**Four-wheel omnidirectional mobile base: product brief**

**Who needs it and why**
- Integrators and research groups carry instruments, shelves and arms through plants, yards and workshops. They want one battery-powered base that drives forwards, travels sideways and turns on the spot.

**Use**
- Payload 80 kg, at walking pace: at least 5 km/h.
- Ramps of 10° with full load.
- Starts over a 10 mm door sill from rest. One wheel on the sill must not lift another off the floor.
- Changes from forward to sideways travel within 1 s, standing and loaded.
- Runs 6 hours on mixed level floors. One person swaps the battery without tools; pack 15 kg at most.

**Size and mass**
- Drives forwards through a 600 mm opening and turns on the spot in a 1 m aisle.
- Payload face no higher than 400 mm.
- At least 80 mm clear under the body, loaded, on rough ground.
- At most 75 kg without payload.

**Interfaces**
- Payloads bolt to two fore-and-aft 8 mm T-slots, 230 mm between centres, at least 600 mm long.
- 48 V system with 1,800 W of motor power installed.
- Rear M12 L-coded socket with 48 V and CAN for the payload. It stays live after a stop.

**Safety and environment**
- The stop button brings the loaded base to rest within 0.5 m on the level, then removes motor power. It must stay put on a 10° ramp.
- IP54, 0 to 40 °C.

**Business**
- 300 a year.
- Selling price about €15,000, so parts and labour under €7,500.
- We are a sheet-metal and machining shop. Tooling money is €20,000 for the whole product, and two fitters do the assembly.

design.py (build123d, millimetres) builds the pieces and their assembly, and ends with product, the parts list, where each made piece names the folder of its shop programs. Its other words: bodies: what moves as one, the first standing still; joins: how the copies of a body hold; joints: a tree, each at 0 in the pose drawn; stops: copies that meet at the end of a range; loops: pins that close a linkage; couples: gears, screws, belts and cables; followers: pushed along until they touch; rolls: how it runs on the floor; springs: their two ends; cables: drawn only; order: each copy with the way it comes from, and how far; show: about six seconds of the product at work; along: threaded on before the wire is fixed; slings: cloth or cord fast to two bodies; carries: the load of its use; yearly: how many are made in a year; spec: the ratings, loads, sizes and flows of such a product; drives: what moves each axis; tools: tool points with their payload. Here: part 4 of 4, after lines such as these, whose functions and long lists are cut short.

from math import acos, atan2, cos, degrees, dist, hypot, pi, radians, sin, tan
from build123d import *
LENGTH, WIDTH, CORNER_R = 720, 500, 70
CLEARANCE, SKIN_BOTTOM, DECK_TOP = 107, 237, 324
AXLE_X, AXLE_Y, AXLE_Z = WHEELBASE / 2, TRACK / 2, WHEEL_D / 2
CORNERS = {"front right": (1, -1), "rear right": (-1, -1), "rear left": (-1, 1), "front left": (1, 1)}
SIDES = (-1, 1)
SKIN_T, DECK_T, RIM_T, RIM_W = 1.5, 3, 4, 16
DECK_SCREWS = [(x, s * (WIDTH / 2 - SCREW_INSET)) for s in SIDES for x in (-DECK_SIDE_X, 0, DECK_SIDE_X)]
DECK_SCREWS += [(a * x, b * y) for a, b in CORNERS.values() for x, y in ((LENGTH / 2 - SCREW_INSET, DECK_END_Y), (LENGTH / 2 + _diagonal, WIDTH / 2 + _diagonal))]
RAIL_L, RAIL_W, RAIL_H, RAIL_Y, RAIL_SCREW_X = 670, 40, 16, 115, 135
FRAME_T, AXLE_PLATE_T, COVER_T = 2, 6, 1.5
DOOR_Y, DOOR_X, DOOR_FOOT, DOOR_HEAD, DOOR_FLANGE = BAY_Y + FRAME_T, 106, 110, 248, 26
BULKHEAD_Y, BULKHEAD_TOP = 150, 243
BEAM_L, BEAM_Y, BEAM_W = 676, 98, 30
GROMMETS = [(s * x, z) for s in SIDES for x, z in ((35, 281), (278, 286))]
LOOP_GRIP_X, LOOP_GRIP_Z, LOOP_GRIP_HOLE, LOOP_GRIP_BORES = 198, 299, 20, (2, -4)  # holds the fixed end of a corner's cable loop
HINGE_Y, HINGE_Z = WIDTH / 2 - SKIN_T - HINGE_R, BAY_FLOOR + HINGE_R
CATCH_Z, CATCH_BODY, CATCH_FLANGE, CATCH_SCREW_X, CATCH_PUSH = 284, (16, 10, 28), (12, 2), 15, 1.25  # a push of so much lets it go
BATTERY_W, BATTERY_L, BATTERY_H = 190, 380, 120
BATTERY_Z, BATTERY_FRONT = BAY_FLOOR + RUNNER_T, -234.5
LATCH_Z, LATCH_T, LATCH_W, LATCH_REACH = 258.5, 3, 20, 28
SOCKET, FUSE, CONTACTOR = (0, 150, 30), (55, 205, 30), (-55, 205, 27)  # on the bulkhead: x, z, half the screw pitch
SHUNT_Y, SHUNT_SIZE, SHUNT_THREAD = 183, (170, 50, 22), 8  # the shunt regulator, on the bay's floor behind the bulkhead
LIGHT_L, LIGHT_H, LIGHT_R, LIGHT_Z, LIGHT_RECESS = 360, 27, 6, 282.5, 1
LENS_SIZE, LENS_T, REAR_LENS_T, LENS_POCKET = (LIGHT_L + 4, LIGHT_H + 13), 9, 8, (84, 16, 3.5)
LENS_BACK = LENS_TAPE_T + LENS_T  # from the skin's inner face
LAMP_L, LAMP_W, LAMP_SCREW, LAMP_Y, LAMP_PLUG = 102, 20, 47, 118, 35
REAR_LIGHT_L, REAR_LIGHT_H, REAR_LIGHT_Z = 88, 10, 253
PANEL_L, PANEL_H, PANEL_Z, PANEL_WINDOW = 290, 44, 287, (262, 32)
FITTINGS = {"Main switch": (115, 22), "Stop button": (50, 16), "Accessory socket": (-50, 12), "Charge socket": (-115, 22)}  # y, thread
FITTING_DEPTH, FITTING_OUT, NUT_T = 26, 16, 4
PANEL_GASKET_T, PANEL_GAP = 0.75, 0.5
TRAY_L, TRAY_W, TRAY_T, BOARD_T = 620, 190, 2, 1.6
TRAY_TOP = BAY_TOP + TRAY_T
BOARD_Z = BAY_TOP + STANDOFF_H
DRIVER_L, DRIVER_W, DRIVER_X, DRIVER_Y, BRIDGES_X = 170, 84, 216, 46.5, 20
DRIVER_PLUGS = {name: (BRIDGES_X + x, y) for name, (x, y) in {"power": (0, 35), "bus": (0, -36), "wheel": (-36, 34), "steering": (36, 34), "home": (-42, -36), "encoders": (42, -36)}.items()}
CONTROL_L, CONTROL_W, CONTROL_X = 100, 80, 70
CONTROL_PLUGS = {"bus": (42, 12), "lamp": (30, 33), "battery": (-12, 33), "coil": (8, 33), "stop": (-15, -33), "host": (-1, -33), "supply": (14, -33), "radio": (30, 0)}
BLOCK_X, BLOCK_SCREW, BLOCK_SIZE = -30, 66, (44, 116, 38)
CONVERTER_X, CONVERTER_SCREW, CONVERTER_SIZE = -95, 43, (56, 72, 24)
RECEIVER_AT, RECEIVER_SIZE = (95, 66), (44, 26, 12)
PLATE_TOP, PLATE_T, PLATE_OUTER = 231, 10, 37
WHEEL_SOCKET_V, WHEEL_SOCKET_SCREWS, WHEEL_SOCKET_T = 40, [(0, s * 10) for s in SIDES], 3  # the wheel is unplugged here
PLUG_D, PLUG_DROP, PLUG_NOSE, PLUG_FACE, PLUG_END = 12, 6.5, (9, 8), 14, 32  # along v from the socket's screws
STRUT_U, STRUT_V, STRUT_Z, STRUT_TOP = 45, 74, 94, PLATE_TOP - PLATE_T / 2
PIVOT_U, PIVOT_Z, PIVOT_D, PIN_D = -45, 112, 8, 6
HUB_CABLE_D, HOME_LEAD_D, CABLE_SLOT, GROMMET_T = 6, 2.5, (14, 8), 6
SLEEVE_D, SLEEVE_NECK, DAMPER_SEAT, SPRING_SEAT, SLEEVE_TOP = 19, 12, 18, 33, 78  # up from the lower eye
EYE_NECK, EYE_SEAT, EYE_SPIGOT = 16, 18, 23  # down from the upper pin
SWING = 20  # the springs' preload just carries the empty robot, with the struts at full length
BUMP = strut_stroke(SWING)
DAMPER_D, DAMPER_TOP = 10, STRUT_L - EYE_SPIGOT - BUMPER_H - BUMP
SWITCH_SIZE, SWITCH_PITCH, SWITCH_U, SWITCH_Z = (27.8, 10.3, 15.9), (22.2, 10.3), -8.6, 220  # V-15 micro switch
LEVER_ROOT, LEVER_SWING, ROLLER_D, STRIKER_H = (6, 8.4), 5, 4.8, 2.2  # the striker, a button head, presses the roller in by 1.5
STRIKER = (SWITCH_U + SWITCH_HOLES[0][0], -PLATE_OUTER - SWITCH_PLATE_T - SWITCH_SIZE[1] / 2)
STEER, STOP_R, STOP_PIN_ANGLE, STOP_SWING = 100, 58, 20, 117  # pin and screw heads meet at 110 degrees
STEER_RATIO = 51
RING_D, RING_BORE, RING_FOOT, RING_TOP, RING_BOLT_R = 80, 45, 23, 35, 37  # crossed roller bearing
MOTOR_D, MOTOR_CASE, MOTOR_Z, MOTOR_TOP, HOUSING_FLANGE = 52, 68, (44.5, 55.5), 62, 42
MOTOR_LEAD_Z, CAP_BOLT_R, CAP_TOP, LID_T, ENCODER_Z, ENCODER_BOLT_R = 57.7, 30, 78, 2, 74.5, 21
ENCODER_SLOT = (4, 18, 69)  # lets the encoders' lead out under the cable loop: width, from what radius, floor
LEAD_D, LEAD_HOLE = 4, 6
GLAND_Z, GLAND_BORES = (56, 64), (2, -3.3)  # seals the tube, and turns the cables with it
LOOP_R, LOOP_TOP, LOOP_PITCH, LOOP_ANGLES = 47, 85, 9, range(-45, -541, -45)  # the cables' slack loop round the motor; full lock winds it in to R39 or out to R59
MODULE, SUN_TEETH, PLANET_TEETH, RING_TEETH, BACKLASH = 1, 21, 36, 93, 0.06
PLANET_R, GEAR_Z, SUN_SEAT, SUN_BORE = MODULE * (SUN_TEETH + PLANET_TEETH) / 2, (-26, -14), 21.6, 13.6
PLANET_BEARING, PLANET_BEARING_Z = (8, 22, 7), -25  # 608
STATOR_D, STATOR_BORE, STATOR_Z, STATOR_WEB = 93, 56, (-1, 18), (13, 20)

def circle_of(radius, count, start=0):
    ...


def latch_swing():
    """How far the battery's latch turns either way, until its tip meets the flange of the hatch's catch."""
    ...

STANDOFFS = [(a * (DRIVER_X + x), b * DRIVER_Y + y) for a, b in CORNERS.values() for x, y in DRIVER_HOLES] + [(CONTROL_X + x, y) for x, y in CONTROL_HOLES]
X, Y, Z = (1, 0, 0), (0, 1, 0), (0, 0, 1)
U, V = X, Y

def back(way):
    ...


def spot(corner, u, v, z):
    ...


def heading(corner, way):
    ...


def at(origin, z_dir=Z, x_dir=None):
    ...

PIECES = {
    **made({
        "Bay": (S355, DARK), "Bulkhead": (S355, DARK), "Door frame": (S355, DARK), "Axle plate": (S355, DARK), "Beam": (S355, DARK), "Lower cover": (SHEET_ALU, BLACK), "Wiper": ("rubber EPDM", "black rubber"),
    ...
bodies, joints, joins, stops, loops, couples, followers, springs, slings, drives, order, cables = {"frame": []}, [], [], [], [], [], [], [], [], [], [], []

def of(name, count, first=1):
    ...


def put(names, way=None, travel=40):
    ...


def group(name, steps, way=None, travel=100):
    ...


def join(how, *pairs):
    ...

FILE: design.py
def joint(name, kind, on, moves, point, axis, **more):
    joints.append({"name": name, "type": kind, "on": on, "moves": moves, "at": list(point), "axis": list(axis), **more})


def run(d, *legs):
    """A cable's marks: body, point and direction. Legs are a body and its points; every corner between them is bent at three diameters."""
    points = [(leg[0], Vector(p)) for leg in legs for p in leg[1:]]
    ways = [(b - a).normalized() for (_, a), (_, b) in zip(points, points[1:])]
    marks = [(*points[0], ways[0])]
    for (body, p), before, after in zip(points[1:], ways, ways[1:]):
        reach = 3 * d * tan(radians(before.get_angle(after)) / 2)
        marks += [(body, p - before * reach, before), (body, p + after * reach, after)]
    return marks + [(*points[-1], ways[-1])]


def lay(d, finish, marks):
    marks = [m for m, previous in zip(marks, [None, *marks]) if not previous or (m[1] - previous[1]).length > 0.5]
    cables.append({"d": d, "finish": finish, "through": [[body, [round(c, 2) for c in p], [round(c, 3) for c in way]] for body, p, way in marks]})


def cable(d, finish, *legs):
    lay(d, finish, run(d, *legs))


# Screws in metal and the strut's two threads take medium thread-locker, which also seals them; bearing seats in aluminium take retaining compound.
# Each hub's gears take 15 g of lithium EP grease, NLGI 2, and the lips of the shaft seals a film of it; each reducer takes 10 g of its maker's strain wave grease.
# ---------------------------------------------------------------- Frame: stitch-welded (MIG) in a jig, drilled, its seams shut with body sealer, then coated
DOWN = back(Z)
join("weld", ("Bay-1", "Bulkhead-1"), *[("Bay-1", n) for n in of("Door frame", 2) + of("Axle plate", 2)], *[(b, p) for b in of("Beam", 2) for p in of("Axle plate", 2)])
CLINCHED = {"Bay-1": [(of("Cover nut", 4), back(X)), (of("Cover nut", 4, 5), X)], "Bulkhead-1": [(of("Bulkhead nut", 6), back(Y))],  # nuts, and the side that they are pressed in from
            "Door frame-1": [(of("Door nut", 4), Y), (["Rim nut-2", "Rim nut-4"], DOWN)], "Door frame-2": [(of("Door nut", 4, 5), back(Y)), (["Rim nut-6", "Rim nut-8"], DOWN)],
            "Beam-1": [([*of("Rail nut", 2), "Rim nut-1", "Rim nut-3"], DOWN)], "Beam-2": [([*of("Rail nut", 2, 3), "Rim nut-5", "Rim nut-7"], DOWN)], "Skin-1": [(of("Skin nut", 4), X)]}
join("press", *[(nut, sheet) for sheet, sets in CLINCHED.items() for nuts, _ in sets for nut in nuts])
nuts_of = lambda *sheets: [step for sheet in sheets for nuts, way in CLINCHED[sheet] for step in put(nuts, way, 10)]
with_nuts = lambda sheet: put(sheet) + nuts_of(sheet)
join("snap", *[(g, f"Beam-{k // len(GROMMETS) + 1}") for k, g in enumerate(of("Grommet", 2 * len(GROMMETS)))], *[(g, f"Beam-{k // 2 + 1}") for k, g in enumerate(of("Loop grip", 4))])
join("glue", ("Vent membrane-1", "Bay-1"), *[(n, "Bulkhead-1") for n in of("Battery buffer", 2)])
order += put("Bay-1") + group("bulkhead", with_nuts("Bulkhead-1"), Z, 150) + put("Door frame-1", back(Y)) + put("Door frame-2", Y) + put("Axle plate-1", X) + put("Axle plate-2", back(X)) + put(of("Beam", 2), Z)
order += nuts_of("Bay-1", *of("Door frame", 2), *of("Beam", 2))  # squeezed in with a hand press, once the weldment is drilled
order += put(of("Grommet", 4) + of("Loop grip", 2), Y, 15) + put(of("Grommet", 4, 5) + of("Loop grip", 2, 3), back(Y), 15) + put("Vent membrane-1", back(X), 10) + put(of("Battery buffer", 2), back(Y), 10)
order += [{"put": [f"Runner-{k}"], "path": [[-5 * s, 0, 12], [0, -BATTERY_L - 20, 0]]} for k, s in enumerate(SIDES, 1)] + put(of("Runner screw", 6), DOWN, 15)
order += put("Shunt regulator-1", Z, 220) + put(of("Shunt screw", 4), DOWN, 15)
order += put(["Battery socket-1", "Fuse holder-1", "Contactor-1"], Y, 35) + put(of("Bulkhead screw", 6), Y, 15)
join("glue", *zip(of("Wiper", 2), of("Lower cover", 2)))
for k in (1, 2):
    order += group(f"lower cover {k}", put(f"Lower cover-{k}") + put(f"Wiper-{k}", Z, 10), DOWN, 60)
order += put(of("Cover screw", 4), X, 12) + put(of("Cover screw", 4, 5), back(X), 12) + put(of("Floor screw", 4) + of("Striker", 4) + of("Stop screw", 8), DOWN, 12)

# ---------------------------------------------------------------- The four corners
for k, (where, corner) in enumerate(CORNERS.items(), 1):
    one = lambda name: f"{name}-{k}"
    some = lambda name, count: of(name, count, count * (k - 1) + 1)
    rings = lambda name, n=k: [f"{name} outer-{n}", f"{name} inner-{n}"]
    IN, OUT = heading(corner, V), heading(corner, back(V))
    LIFT = (0, -corner[0], 0)  # about this axis the arm swings up
    plate = f"{'Top plate' if k % 2 else 'Mirrored top plate'}-{(k + 1) // 2}"
    steer, bracket, steer_rotor, arm, swing, wheel, rotor, strut_top, sleeve = (f"{where} {n}" for n in ("steering", "bracket", "steering rotor", "arm", "suspension", "wheel", "hub rotor", "strut rod", "strut sleeve"))
    low_bearing, top_bearing = (rings("Shaft bearing", n) for n in (2 * k - 1, 2 * k))
    rotor_bearings = [rings("Rotor bearing", n) for n in (2 * k - 1, 2 * k)]
    planet_numbers = range(3 * k - 2, 3 * k + 1)
    pivot_bushes, (low_bush, top_bush) = [one("Pivot bush"), f"Pivot bush-{k + 4}"], some("Eye bush", 2)
    clamp_grommet = f"Axle grommet-{k + 4}"
    inner_seal, outer_seal, inner_screws, outer_screws = one("Cover seal"), f"Cover seal-{k + 4}", some("Hub screw", 6), of("Hub screw", 6, 6 * k + 19)

    bodies[bracket] = [*map(one, ("Output flange", "Wire tube", "Tube gland", "Output encoder ring", "Circular spline", "Output bearing inner", "Flange dowel", "Stop pin", "Leg", "Switch plate", "Switch plate screw", "Home switch",
                                  "Long switch screw", "Short switch screw", "Pivot pin", "Pivot clip", "Upper pin", "Wheel socket", "Wheel plug", "Lead clip", "Lead clip screw")),
                     plate, *some("Socket screw", 2), *some("Flange screw", 6), *some("Plate screw", 6), *some("Leg screw", 3)]
    bodies[steer_rotor] = [*map(one, ("Rotor shaft", "Wave generator", "Steering rotor", "Motor encoder ring")), low_bearing[1], top_bearing[1]]
    bodies[arm] = [*map(one, ("Swing arm", "Axle clamp", "Strut pin", "Strut clip", "Axle", "Axle plug", "Axle grommet", "Stator key", "Stator carrier", "Hub stator", "Hub encoder", "Planet carrier", "Inner wheel bearing inner", "Outer wheel bearing inner")),
                   *pivot_bushes, clamp_grommet, *some("Clamp screw", 4), *some("Rotor bearing inner", 2), *some("Planet pin", 3), *some("Planet bearing inner", 3)]
    bodies[strut_top] = [*map(one, ("Strut eye", "Damper rod", "Bump stop")), top_bush]
    bodies[sleeve] = [*map(one, ("Strut sleeve", "Damper body")), low_bush]
    bodies[wheel] = [*map(one, ("Rim", "Tyre", "Ring gear", "Inner cover", "Outer cover", "Inner wheel bearing outer", "Outer wheel bearing outer", "Axle seal")), inner_seal, outer_seal,
                     *some("Ring dowel", 3), *inner_screws, *outer_screws]
    bodies[rotor] = [*map(one, ("Rotor disc", "Hub rotor", "Sun", "Hub encoder ring")), *some("Rotor bearing outer", 2)]

    centre, lower_eye = spot(corner, 0, 0, AXLE_Z), spot(corner, STRUT_U, STRUT_V, STRUT_Z)
    joint(steer, "hinge", "frame", bracket, spot(corner, 0, 0, PLATE_TOP + RING_FOOT + 6), Z, range=[-STEER, STEER])
    joint(steer_rotor, "hinge", "frame", steer_rotor, spot(corner, 0, 0, PLATE_TOP + MOTOR_Z[0]), Z)
    joint(swing, "hinge", bracket, arm, spot(corner, PIVOT_U, STRUT_V, PIVOT_Z), LIFT, range=[0, SWING], holds_by="load")  # the wheel's load moves it against the spring
    joint(f"{where} strut tilt", "hinge", bracket, strut_top, spot(corner, STRUT_U, STRUT_V, STRUT_TOP), LIFT)
    joint(f"{where} strut stroke", "slide", strut_top, sleeve, spot(corner, STRUT_U, STRUT_V, STRUT_Z + DAMPER_TOP), Z, range=[0, BUMP])
    joint(wheel, "hinge", arm, wheel, centre, Y)
    joint(rotor, "hinge", arm, rotor, centre, Y)
    lever = f"{where} home lever"
    bodies[lever] = [one("Home lever")]
    joint(lever, "hinge", bracket, lever, spot(corner, SWITCH_U + LEVER_ROOT[0], STRIKER[1], SWITCH_Z + LEVER_ROOT[1]), back(LIFT), range=[0, LEVER_SWING])
    followers.append({"joint": lever, "between": [one("Home lever"), one("Striker")], "toward": 1})
    loops.append({"between": [sleeve, arm], "at": list(lower_eye), "axis": list(Y)})
    stops += [{"joint": swing, "at": 0, "between": [one("Damper rod"), one("Damper body")]}, {"joint": swing, "at": SWING, "between": [one("Bump stop"), one("Damper body")]}]
    springs.append({"copy": one("Spring"), "from": [sleeve, list(spot(corner, STRUT_U, STRUT_V, STRUT_Z + SPRING_SEAT))], "to": [strut_top, list(spot(corner, STRUT_U, STRUT_V, STRUT_TOP - EYE_SEAT))]})
    couples.append({"follows": steer_rotor, "drive": steer, "ratio": STEER_RATIO, "between": [one("Wave generator"), one("Circular spline")], "unit": True})
    for j, n in enumerate(planet_numbers):
        planet = f"{where} planet {j + 1}"
        bodies[planet] = [f"Planet-{n}", f"Planet bearing outer-{n}"]
        joint(planet, "hinge", arm, planet, (at(centre, IN, Z) * Pos(*circle_of(PLANET_R, 3)[j], PLANET_BEARING_Z + 3.5)).position, Y)
        couples.append({"follows": planet, "drive": wheel, "ratio": RING_TEETH / PLANET_TEETH, "between": [f"Planet-{n}", one("Ring gear")]})
        join("press", (f"Planet-{n}", f"Planet bearing outer-{n}"), (f"Planet pin-{n}", one("Planet carrier")))
        join("glue", (f"Planet pin-{n}", f"Planet bearing inner-{n}"))
    couples.append({"follows": rotor, "drive": f"{where} planet 1", "ratio": -PLANET_TEETH / SUN_TEETH, "between": [one("Sun"), f"Planet-{planet_numbers[0]}"]})
    # Steering: 0.32 N m x 51 x 0.8, and 2.6 times that for a moment. Wheel: 4.7 N m x 4.43 x 0.96, and 1.75 times that.
    drives += [{"joint": steer, "by": [one("Steering stator"), one("Steering rotor")], "rated": 13, "peak": 34, "speed": 350, "brake": False},
               {"joint": wheel, "by": [one("Hub stator"), one("Hub rotor")], "rated": 20, "peak": 35, "speed": 955, "brake": False}]

    join("press", *[(one(a), one(b)) for a, b in (
        ("Steering seal", "Steering base"), ("Flange dowel", "Output flange"), ("Wave generator", "Rotor shaft"), ("Lead bush", "Motor housing"), ("Wire tube", "Output flange"), ("Tube gland", "Wire tube"),
        ("Stator carrier", "Axle"), ("Stator key", "Axle"), ("Axle plug", "Axle"), ("Axle grommet", "Axle"), ("Wheel plug", "Wheel socket"),
        ("Inner wheel bearing outer", "Inner cover"), ("Outer wheel bearing outer", "Outer cover"), ("Axle seal", "Inner cover"), ("Bump stop", "Damper rod"))])
    join("press", (low_bearing[1], one("Rotor shaft")), (top_bearing[1], one("Rotor shaft")), (one("Stop pin"), plate), (one("Upper pin"), plate),
         (clamp_grommet, one("Axle clamp")), (low_bush, one("Strut sleeve")), (top_bush, one("Strut eye")), *[(b, one("Swing arm")) for b in pivot_bushes], *[(outer, one("Rotor disc")) for outer, _ in rotor_bearings])
    join("glue", *[(one(a), one(b)) for a, b in (("Steering stator", "Motor housing"), ("Steering rotor", "Rotor shaft"), ("Motor encoder ring", "Rotor shaft"), ("Output encoder ring", "Wire tube"),
                                                 ("Hub stator", "Stator carrier"), ("Hub encoder", "Stator carrier"), ("Hub rotor", "Rotor disc"), ("Sun", "Rotor disc"),
                                                 ("Hub encoder ring", "Rotor disc"), ("Planet carrier", "Axle"))])  # retaining compound, good to 175 C
    join("glue", *[(inner, one("Axle")) for _, inner in rotor_bearings], *[(dowel, one("Ring gear")) for dowel in some("Ring dowel", 3)])  # the same, curing in the closed hub
    join("press", *[(dowel, one("Outer cover")) for dowel in some("Ring dowel", 3)])
    join("clamp", (one("Axle"), one("Axle clamp")))
    join("snap", (one("Pivot clip"), one("Pivot pin")), (one("Strut clip"), one("Strut pin")))
    join("overmould", (one("Tyre"), one("Rim")))

    shaft = put(one("Rotor shaft")) + put(low_bearing, DOWN, 30) + put(one("Steering rotor"), Z)
    motor = put(one("Motor housing")) + put(one("Lead bush"), IN, 15) + group(f"{where} rotor", shaft, Z, 60) + put(one("Steering stator"), Z) + put(one("Wave generator"), DOWN, 20)
    motor += put(top_bearing, Z, 20) + put(one("Motor cap"), Z, 30) + put(one("Motor encoder ring"), Z, 20)
    actuator = put(one("Steering base")) + put(rings("Output bearing"), Z) + put(one("Circular spline"), DOWN)
    actuator += group(f"{where} output", put(one("Output flange")) + put(one("Wire tube"), Z, 20) + put(one("Flange dowel"), DOWN, 15), DOWN, 90) + put(some("Flange screw", 6), DOWN)
    actuator += put(one("Steering seal"), DOWN, 25) + put(one("Base seal"), DOWN, 30) + put(one("Flexspline"), Z, 70) + group(f"{where} motor", motor, Z, 70) + put(some("Housing screw", 6), Z, 45)
    actuator += put([one("Output encoder ring"), one("Tube gland")], Z, 25) + put(one("Steering encoder"), Z, 15) + put(some("Encoder screw", 2), Z, 15) + put(one("Encoder lid"), Z, 15) + put(some("Lid screw", 3), Z, 30)
    order += group(f"{where} actuator", actuator, Z, 110) + put(some("Base screw", 6), Z, 20)

    strut = put(one("Strut sleeve")) + put(low_bush, IN, 15) + put([one("Damper body"), one("Damper rod")], Z, 80) + put(one("Bump stop"), Z, 20) + put(one("Spring"), Z, 110)
    strut += group(f"{where} eye", put(one("Strut eye")) + put(top_bush, IN, 15), Z, 20)
    hanger = put(plate) + put(one("Stop pin"), Z, 20) + put(one("Leg"), DOWN, 20) + put(some("Leg screw", 3), Z, 25) + put(one("Switch plate"), OUT, 10) + put(one("Switch plate screw"), OUT, 15)
    hanger += put([one("Home switch"), one("Home lever")], OUT, 15) + put([one("Long switch screw"), one("Short switch screw")], OUT, 25) + group(f"{where} strut", strut, DOWN, 30) + put(one("Upper pin"), IN, 30)
    order += group(f"{where} hanger", hanger, DOWN, 30) + put(some("Plate screw", 6), DOWN, 20) + put([one("Wheel socket"), one("Lead clip")], DOWN, 10) + put([*some("Socket screw", 2), one("Lead clip screw")], DOWN, 10)

    hub = put(one("Axle")) + put([one("Axle grommet"), one("Stator key")], Z, 10)
    hub += group(f"{where} inner cover", put(one("Inner cover")) + put(rings("Inner wheel bearing"), OUT, 25) + put(one("Axle seal"), IN, 15) + put(inner_seal, OUT, 15), IN, 90)
    # Now the motor's cable is threaded by its free end through the clamp's grommet, the clamp and the axle, and joined to the stator before this is pressed home
    hub += group(f"{where} stator", put(one("Stator carrier")) + put(one("Hub stator"), OUT) + put(one("Hub encoder"), OUT), OUT, 90)
    spinning = put(one("Rotor disc")) + put(rotor_bearings[0], IN) + put(rotor_bearings[1], IN) + put(one("Sun"), OUT) + put(one("Hub encoder ring"), IN) + put(one("Hub rotor"), IN)
    carrier = put(one("Planet carrier")) + put(some("Planet pin", 3), IN, 20)
    for n in planet_numbers:
        carrier += group(f"planet {n}", put(f"Planet-{n}") + put(rings("Planet bearing", n), OUT, 15), IN, 20)
    hub += group(f"{where} hub rotor", spinning, OUT, 80) + group(f"{where} carrier", carrier, OUT)
    # The tyre isn't pushed on: it is moulded round the rim's ribs
    hub += group(f"{where} rim", put(one("Rim")) + put(one("Tyre"), IN, 80), OUT, 100) + put(inner_screws, IN, 20)
    lid = put(one("Outer cover")) + put(rings("Outer wheel bearing"), IN, 25) + put(some("Ring dowel", 3), IN, 15) + put(outer_seal, IN, 15) + put(one("Ring gear"), IN, 15)
    hub += group(f"{where} outer cover", lid, OUT, 30) + put(outer_screws, OUT, 20) + put(one("Axle plug"), IN, 15)
    axle_set = put(one("Swing arm")) + put(pivot_bushes[0], IN, 15) + put(pivot_bushes[1], OUT, 15) + group(f"{where} hub", hub, OUT, 60) + put(one("Axle clamp"), Z, 20) + put([*some("Clamp screw", 4), clamp_grommet], Z, 25)
    order += group(f"{where} wheel set", axle_set, DOWN, 60) + put([one("Pivot pin"), one("Strut pin")], IN, 55) + put([one("Pivot clip"), one("Strut clip")], DOWN, 15)
    order.append({"put": [one("Wheel plug")], "path": [list(heading(corner, way)) for way in ((0, 50, 0), (140, 0, 0))]})

# ---------------------------------------------------------------- Electronics, skin, hatches, battery and deck
join("press", *[(n, "Tray-1") for n in of("Standoff", len(STANDOFFS)) + of("Tray nut", 4)])
join("glue", ("Receiver-1", "Tray-1"), *[(n, "Tray-1") for n in of("Thermal pad", 4) + of("Battery felt", 2)])
tray = put("Tray-1") + put(of("Standoff", len(STANDOFFS)) + of("Tray nut", 4), DOWN, 10) + put(of("Thermal pad", 4) + ["Receiver-1", "Distribution block-1", "Converter-1"], Z) + put(of("Power screw", 4), Z, 15)
tray += put(of("Driver board", 4) + ["Control board-1"], Z) + put(of("Board screw", len(STANDOFFS)), Z, 10) + put(of("Battery felt", 2), DOWN, 10)
order += group("tray", tray, Z) + put(of("Tray screw", 4), Z, 15)

join("weld", ("Skin-1", "Deck rim-1"), *zip(of("Hatch", 2), of("Hinge leaf", 2)))  # TIG, from inside: the rim all round, the hinges in stitches
join("glue", *[("Skin-1", n) for n in ("Lens tape-1", "Rear lens-1", "Rear lens-2", "Right badge-1", "Left badge-1", *of("Jamb seal", 4))], *[(n, "Front lens-1") for n in ("Lens tape-1", "Light trim-1", "Antenna-1")],
     ("Deck gasket-1", "Deck rim-1"), ("Panel gasket-1", "Rear panel-1"), *zip(of("Hatch gasket", 2), of("Hatch", 2)), *zip(of("Hinge seal", 2), of("Hinge base", 2)), *[(n, "Hatch-1") for n in of("Skid", 2)])
join("press", *zip(of("Rail cap", 4), ("Rail-1", "Rail-1", "Rail-2", "Rail-2")))
front_light = put("Front lens-1") + put(["Light trim-1", "Lens tape-1"], X, 10) + put(of("Lamp board", 2) + ["Antenna-1"], back(X), 15) + put(of("Lamp screw", 4), back(X), 10)
shell = with_nuts("Skin-1") + put("Deck rim-1", Z, 15) + group("front light", front_light, back(X), 20) + put(of("Rear lens", 2), X, 15) + put(of("Lamp board", 2, 3), X, 15) + put(of("Lamp screw", 4, 5), X, 10)
shell += put(of("Jamb seal", 2), Y, 30) + put(of("Jamb seal", 2, 3), back(Y), 30)
order += group("shell", shell, Z, 140) + put(of("Rim screw", 8), Z, 15)
rear_panel = put("Rear panel-1") + put("Panel gasket-1", X, 10) + put(of("Panel spacer", 4), X, 10) + put(of("Large fitting seal", 2) + ["Stop button seal-1", "Small fitting seal-1"], back(X), 10)
rear_panel += put([f"{name}-1" for name in FITTINGS], back(X)) + put(of("Large panel nut", 2) + ["Stop button nut-1", "Small panel nut-1"], X, 30)
order += group("rear panel", rear_panel, back(X), 40) + put(of("Panel screw", 4), back(X), 10)
# The battery goes in last, through the open hatch and past the turned latch; here it goes in before both are fitted
order += put("Battery-1", back(Y), BATTERY_L + 20) + put("Battery latch-1", back(Y), 15) + put("Latch washer-1", back(Y), 15) + put("Latch screw-1", back(Y), 20) + [{"put": ["Latch nut-1"], "path": [[0, 35, 0], [0, 0, 90]]}]

PUSH = degrees(CATCH_PUSH / (CATCH_Z - HINGE_Z))  # a hatch is pushed in this far, at its top, to open it and to latch it
for k, (name, s) in enumerate((("battery hatch", -1), ("service hatch", 1)), 1):
    hatch, catch, strike, outward, inward = f"Hatch-{k}", f"Hatch catch-{k}", f"Hatch strike-{k}", (0, s, 0), (0, -s, 0)
    pair = lambda piece: of(piece, 2, 2 * k - 1)
    skids, hinge_nuts = of("Skid", 2) if s < 0 else [], of("Hinge nut", 3, 3 * k - 2)
    bodies[name] = [hatch, strike, f"Hinge leaf-{k}", f"Hatch gasket-{k}", *pair("Stay stud"), *pair("Stay nut"), *skids]
    joint(name, "hinge", "frame", name, (0, s * HINGE_Y, HINGE_Z), (-s, 0, 0), range=[-PUSH, 90], holds_by=[catch, strike])
    stops += [{"joint": name, "at": -PUSH, "between": [strike, catch]}, {"joint": name, "at": 90, "between": [hatch, f"Hinge base-{k}"]}]
    slings += [[stay, "frame", name] for stay in pair("Hatch stay")]
    join("press", *[(nut, f"Hinge base-{k}") for nut in hinge_nuts])
    join("weld", *[(part, hatch) for part in (strike, *pair("Stay stud"))])  # spot and stud welds, which leave the outer face plain
    order += put(catch, outward) + put(pair("Catch screw"), outward, 10) + put(pair("Hatch stay"), outward, 10) + put(pair("Stay screw"), outward, 10)
    door = put([f"Hinge leaf-{k}", f"Hinge base-{k}"]) + put(hinge_nuts, Z, 10) + put(hatch, outward, 30) + put([strike, *pair("Stay stud")], inward, 30)
    door += put([f"Hatch gasket-{k}", *skids], inward, 30) + put(f"Hinge seal-{k}", inward, 30)
    order += group(name, door, outward, 40) + put(of("Hinge screw", 3, 3 * k - 2), DOWN, 10) + [{"put": pair("Stay nut"), "path": [[0, -55 * s, 0], [0, 0, 110]]}]
bodies.update({"battery latch": ["Battery latch-1"], "battery": ["Battery-1"]})
joint("battery latch", "hinge", "frame", "battery latch", (0, -DOOR_Y - LATCH_T / 2, LATCH_Z), Y, range=[-latch_swing(), latch_swing()], holds_by=["Latch washer-1", "Battery latch-1"], after={"battery hatch": 90})
joint("battery", "slide", "frame", "battery", (0, BATTERY_FRONT, BATTERY_Z), back(Y), range=[0, BATTERY_L + 20], comes_out=True, after={"battery hatch": 90, "battery latch": 90})
stops += [{"joint": "battery latch", "at": s * latch_swing(), "between": ["Battery latch-1", "Hatch catch-1"]} for s in SIDES]
stops.append({"joint": "battery", "at": 0, "between": ["Battery-1", "Battery buffer-1"]})
order += put(["Deck gasket-1", *of("Rail pad", 2)], Z, 15) + put(of("Deck spacer", len(DECK_SCREWS)), Z, 10) + put("Deck-1", Z, 20) + put(of("Deck screw", len(DECK_SCREWS)) + of("Rail seal", 4), Z, 15)
order += put(of("Rail", 2), Z, 20) + put(of("Rail screw", 4), Z, 35)
order += put(["Rail cap-1", "Rail cap-4"], X, 15) + put(["Rail cap-2", "Rail cap-3"], back(X), 15) + put("Right badge-1", back(Y), 15) + put("Left badge-1", Y, 15)

# ---------------------------------------------------------------- Harness
# Rails
#   48 V battery, 24 Ah, 50 A main fuse: battery socket - fuse holder - contactor - distribution block, and back, in 10 mm2.
#   48 V motor bus, which the contactor switches: the block's four 20 A fuses feed the four driver boards in 2 x 2.5 mm2; the shunt regulator lies across it, by 2 x 2.5 mm2.
#   48 V switched bus, 20 A fuse: fuse holder - main switch - distribution block, in 2.5 mm2. Its 15 A fuse feeds the accessory socket in 2 x 1.5 mm2, and its 3 A fuse
#   the converter in 2 x 1 mm2. A stop leaves both on.
#   12 V, 5 A: converter - control board, which feeds the contactor's coil (0.35 A) and four lamp boards (0.1 A each), and gives the receiver 5 V.
#   54.75 V, 20 A charge: charge socket - 25 A fuse - battery socket, and back, in 2.5 mm2; the pack's protection board keeps the socket dead without a charger.
#   12 V, 5 V and 3.3 V on each driver board, from its own converter, for gate drivers, brake relays, encoders and logic.
# Drives, for each corner
#   Hub motor, 8 A rated and 14 A peak: the driver's wheel channel, by a flexing cable of 3 x 1 + 2 x 2 x 0.14 mm2. Its thin ETFE cores (1.55 and 0.8 across) lay up to 4.3,
#   and a 0.85 jacket makes 6. One length runs through the axle to the wheel plug, a second from the wheel socket through the wire tube and the slack loop to the driver.
#   Its absolute encoder takes 5 V by one pair, and sends the rotor's angle and the winding's temperature by the other, as RS-485; the driver cuts the current back from 100 C.
#   Steering motor, 2.6 A rated and 7 A peak: the driver's steering channel, by 3 x 0.5 mm2; both steering encoders: its sensor plug, by 6 x 0.14 mm2.
#   Home switch: the wheel channel's sensor plug, by 2 x 0.14 mm2 through the wire tube and the loop. There are no friction brakes and no fans.
# Braking
#   The motors brake into the battery. When it is full or cut off, the shunt regulator holds the bus at 57 V and takes 1300 W for 5 s (a laden stop is 200 J) or 285 W for good;
#   the controller then holds the speed downhill to what that bears.
#   Two relays on each driver short the hub's windings whenever they are without current: after a stop, with the main switch off, a fuse blown, a wire broken or the pack cut out.
#   Shorted (0.6 V s, about 0.8 ohm), the four hubs drag with 3400 N for each m/s, up to the tyres' grip: laden, the robot stops within 0.4 m, or creeps at 0.11 m/s down 15 degrees.
# Stop and commands
#   The stop button's closed contact feeds a one-second timer on the control board. When it opens, the drivers brake to rest (0.5 s) and cross the wheels (0.2 s), which parks the robot
#   on a slope; then the timer drops the contactor and the release line, whatever the processor does. The release line holds up the drivers' gate supply and their brake relays.
#   CAN joins the control board to the drivers and the battery; a second CAN port, which bears 58 V, goes to the accessory socket. The receiver has a serial lead and an antenna.
PLUG_Z, RED, GREY, JACKET = BOARD_Z + BOARD_T, "#c0281e rubber", "#77787c rubber", "black rubber"


def plug(x, y, over):
    """The two points by which a lead comes down from a height into an upright plug."""
    return (x, y, over), (x, y, PLUG_Z)


def control_plug(name, over, a=1, b=1):
    return plug(CONTROL_X + a * CONTROL_PLUGS[name][0], b * CONTROL_PLUGS[name][1], over)


def slack_loop(corner, angles, lower=0):
    """Marks along the free coil round a steering motor, which winds and unwinds as the wheel steers: over its 410 mm the cable only bends, from R47 to R39 or R59."""
    marks = []
    for angle in angles:
        u, v, z = cos(radians(angle)), sin(radians(angle)), PLATE_TOP + LOOP_TOP - lower + LOOP_PITCH * (angle - LOOP_ANGLES[0]) / 360
        marks.append(("frame", Vector(spot(corner, LOOP_R * u, LOOP_R * v, z)), Vector(heading(corner, (v, -u, -LOOP_PITCH / (2 * pi * LOOP_R)))).normalized()))
    return marks


for where, corner in CORNERS.items():
    a, b = corner
    arm, bracket = f"{where} arm", f"{where} bracket"
    here = lambda *points: [(a * x, b * y, z) for x, y, z in points]
    local = lambda *points: [spot(corner, *p) for p in points]
    driver_plug = lambda name, over: plug(a * (DRIVER_X + DRIVER_PLUGS[name][0]), b * DRIVER_Y + a * DRIVER_PLUGS[name][1], over)
    terminal, bore, groove, barrel_z = STATOR_Z[1] + 7.2, AXLE_Z - 1.25, PLATE_TOP - PLATE_T + HUB_CABLE_D / 2, PLATE_TOP - PLATE_T - PLUG_DROP
    plug_end, gland, top = WHEEL_SOCKET_V + PLUG_END, PLATE_TOP + GLAND_Z[0] - 3, PLATE_TOP + LOOP_TOP
    cable(HUB_CABLE_D, JACKET, (arm, *local((0, terminal, AXLE_Z + 34), (0, terminal, bore), (0, STRUT_V, bore), (0, STRUT_V, 130))),
          (bracket, *local((0, plug_end + 18.5, 172), (0, plug_end + 18.5, barrel_z), (0, plug_end, barrel_z))))
    lay(HUB_CABLE_D, JACKET, run(HUB_CABLE_D, (bracket, *local((0, WHEEL_SOCKET_V - 8, groove), (0, 0, groove), (0, 0, 250), (0, GLAND_BORES[0], gland), (0, GLAND_BORES[0], top), (20, GLAND_BORES[0], top))))
        + slack_loop(corner, LOOP_ANGLES) + run(HUB_CABLE_D, ("frame", *here((LOOP_GRIP_X + LOOP_GRIP_BORES[0], BEAM_Y + 20, LOOP_GRIP_Z)), *driver_plug("wheel", LOOP_GRIP_Z))))
    cable(1.5, GREY, (arm, *local((0, STATOR_WEB[0], AXLE_Z + 18), (0, STATOR_Z[1] + 8, AXLE_Z + 18), (3.5, STATOR_Z[1] + 9, AXLE_Z + 34))))
    cable(1, GREY, (arm, *local((0, STATOR_WEB[0], AXLE_Z - 18), (0, STATOR_Z[1] + 7, AXLE_Z - 18), (0, STATOR_Z[1] + 7, AXLE_Z - 38), (0, STATOR_Z[1] + 3, AXLE_Z - 38))))  # the thermistor's
    switch_lead = local((SWITCH_U - SWITCH_SIZE[0] / 2 - 8, STRIKER[1], 217), (-42, STRIKER[1], 217), (-42, -26, 218.9), (0, -26, 218.9), (0, -4.5, 224), (0, -4.5, 250))
    lay(HOME_LEAD_D, GREY, run(HOME_LEAD_D, (bracket, *switch_lead, *local((0, GLAND_BORES[1], gland), (0, GLAND_BORES[1], top - 2.5), (20, GLAND_BORES[1], top - 2.5))))
        + slack_loop(corner, LOOP_ANGLES, 4.4) + run(HOME_LEAD_D, ("frame", *here((LOOP_GRIP_X + LOOP_GRIP_BORES[1], BEAM_Y + 20, LOOP_GRIP_Z)), *driver_plug("home", LOOP_GRIP_Z))))
    lead, slot = PLATE_TOP + MOTOR_LEAD_Z, PLATE_TOP + ENCODER_SLOT[2] + 1.8
    cable(LEAD_D, JACKET, ("frame", *local((0, 23.2, lead), (0, 46, lead)), *here((274, 118, lead)), *driver_plug("steering", lead)))
    cable(3, GREY, ("frame", *local((0, ENCODER_SLOT[1] + 3, PLATE_TOP + ENCODER_Z), (0, 25.5, slot), (0, 42, slot)), *here((280, 118, 293)), *driver_plug("encoders", 293)))
    cable(7, RED, ("frame", (BLOCK_X + a * BLOCK_SIZE[0] / 2, b * 48, 279), *here((85, 48, 279), (135, 48, 290)), *driver_plug("power", 290)))
    cable(4.5, "#5b3f8c rubber", ("frame", *control_plug("bus", 304.5, a, b)[::-1], *driver_plug("bus", 304.5)))
    lamp, plug_y = (LENGTH / 2 - SKIN_T - BOARD_T - (LENS_BACK if a > 0 else REAR_LENS_T), LIGHT_Z if a > 0 else REAR_LIGHT_Z), LAMP_Y - LAMP_PLUG
    cable(4, GREY, ("frame", *control_plug("lamp", 309, a, b)[::-1], *here((316, 33, 309), (320, 33, lamp[1]), (328, plug_y, lamp[1]), (lamp[0], plug_y, lamp[1]))))

wall, inside = BULKHEAD_Y + FRAME_T, FITTING_DEPTH - SKIN_T - PANEL_GAP - LENGTH / 2
from_fitting = lambda name, y=0, z=0: [(inside + x, FITTINGS[name][0] + y, PANEL_Z + z) for x in (0, 14)]

for d, finish, *points in (
        (7, RED, (15, wall + 12, 155), (15, 205, 155), (73, 205, FUSE[1]), (73, wall + 18, FUSE[1])),  # battery plus to the main fuse
        (7, RED, (37, wall + 18, FUSE[1]), (37, 224, FUSE[1]), (CONTACTOR[0] + 10, 224, CONTACTOR[1]), (CONTACTOR[0] + 10, wall + 45, CONTACTOR[1])),
        (7, RED, (CONTACTOR[0] - 10, wall + 45, CONTACTOR[1]), (CONTACTOR[0] - 10, 226, CONTACTOR[1]), (-40, 226, 281), (-40, BLOCK_SIZE[1] / 2, 281)),
        (7, JACKET, (-15, wall + 12, 155), (-15, 205, 155), (-15, 205, 281), (-30, 140, 281), (-30, BLOCK_SIZE[1] / 2, 281)),  # battery minus
        (4, JACKET, *from_fitting("Charge socket", -3), (-292, -118, 262), (-195, -118, 262), (-160, -118, 295), (-122, -118, 295), (-110, 215, 295), (-100, 215, 144), (-4, 215, 144), (-4, wall + 12, 144)),
        (4, RED, *from_fitting("Charge socket", 3), (-292, -112, 262), (-195, -112, 262), (-160, -112, 295), (-128, -112, 295), (-116, 215, 295), (-106, 215, 137), (62, 215, 137), (62, 163, 137), (62, 163, FUSE[1] - 13)),
        (4, RED, (48, 163, FUSE[1] - 13), (48, 163, 172), (40, 186, 144), (4, 186, 144), (4, wall + 12, 144)),
        (6, RED, *from_fitting("Accessory socket", 2), (-300, -48, 282), (-262, -25, 282), (BLOCK_X - BLOCK_SIZE[0] / 2, -25, 282)),
        (3, GREY, *from_fitting("Accessory socket", -3), (-300, -53, 303), (-290, -4, 304), (20, -4, 304), *control_plug("host", 304)),
        (4, "#d8b020 rubber", *from_fitting("Stop button"), (-302, 50, 303), (-292, 3, 310), (10, 3, 310), *control_plug("stop", 310)),
        (4, RED, *from_fitting("Main switch", 5), (-300, 120, 262), (-160, 120, 262), (-120, 138, 262), (FUSE[0] + 8, 162, 256), (FUSE[0] + 8, 162, FUSE[1] + 13)),
        (4, RED, *from_fitting("Main switch", -5), (-300, 110, 262), (-160, 110, 262), (-135, 110, 272), (-112, 110, 272), (-112, 70, 272), (-85, 52, 266), (BLOCK_X - BLOCK_SIZE[0] / 2, 52, 266)),
        (6, RED, (-SHUNT_SIZE[0] / 2, SHUNT_Y, 120), (-108, SHUNT_Y, 120), (-108, SHUNT_Y, 255), (-35, 150, 273), (-35, BLOCK_SIZE[1] / 2, 273)),
        (5, JACKET, (BLOCK_X - BLOCK_SIZE[0] / 2, 20, 261), (CONVERTER_X + CONVERTER_SIZE[0] / 2, 20, 261)),
        (5, JACKET, (-110, -CONVERTER_SIZE[1] / 2, 261), (-110, -82, 261), (40, -82, 261), (84, -66, 288), *control_plug("supply", 288)),
        (3, GREY, (0, wall + 12, 157), (0, 180, 157), (0, 180, 275), (31, 150, 283), (31, 85, 283), (58, 58, 290), *control_plug("battery", 290)),
        (3, JACKET, (CONTACTOR[0], 173, CONTACTOR[1] + 21), (CONTACTOR[0], 173, 266), (39, 173, 270), (39, 130, 278), (39, 85, 278), (78, 60, 292), *control_plug("coil", 292)),
        (4, GREY, *control_plug("radio", 280)[::-1], (125, 25, 274), (*RECEIVER_AT, 274), (*RECEIVER_AT, TRAY_TOP + RECEIVER_SIZE[2])),
        (1.5, JACKET, (RECEIVER_AT[0] + RECEIVER_SIZE[0] / 2, RECEIVER_AT[1], 254), (125, RECEIVER_AT[1], 254), (125, 0, 254), (335, 0, 254), (335, 0, LIGHT_Z), (LENGTH / 2 - SKIN_T - LENS_BACK - 1, 0, LIGHT_Z))):
    cable(d, finish, ("frame", *points))

steer_all = lambda angle: {f"{where} steering": angle(*corner) for where, corner in CORNERS.items()}
SPIN = degrees(atan2(AXLE_X, AXLE_Y))
product = {
    "name": "Four-wheel-steered mobile base",
    "yearly": 300,
    "pieces": PIECES,
    "bodies": bodies,
    "joins": joins,
    "joints": joints,
    "stops": stops,
    "loops": loops,
    "couples": couples,
    "followers": followers,
    "springs": springs,
    "slings": slings,
    "drives": drives,
    "cables": cables,
    "order": order,
    "rolls": {"along": list(X), "wheels": [[f"{where} wheel", f"Tyre-{k}"] for k, where in enumerate(CORNERS, 1)]},
    "tools": [{"on": "Deck-1", "at": [0, 0, DECK_TOP + RAIL_H], "payload_kg": 80}],
    "carries": [{"on": of("Rail", 2), "newtons": 785}],
    "show": [{"light": True, "seconds": 0.3},
             {"move": {"roll": 150, "front right suspension": 15}, "seconds": 0.6},
             {"move": {"roll": 300, "front right suspension": 0, "rear right suspension": 15}, "seconds": 0.6},
             {"move": {"roll": 450, "rear right suspension": 0}, "seconds": 0.6},
             {"move": steer_all(lambda a, b: -a * b * SPIN), "seconds": 1},
             {"move": steer_all(lambda a, b: 90), "seconds": 1},
             {"move": steer_all(lambda a, b: 0), "seconds": 1},
             {"move": {"roll": 0}, "seconds": 1.2}],
    "spec": {"size": [738, WIDTH, DECK_TOP + RAIL_H], "grams": 63000, "volts": 48, "watts": 1800, "ip": 54},
}
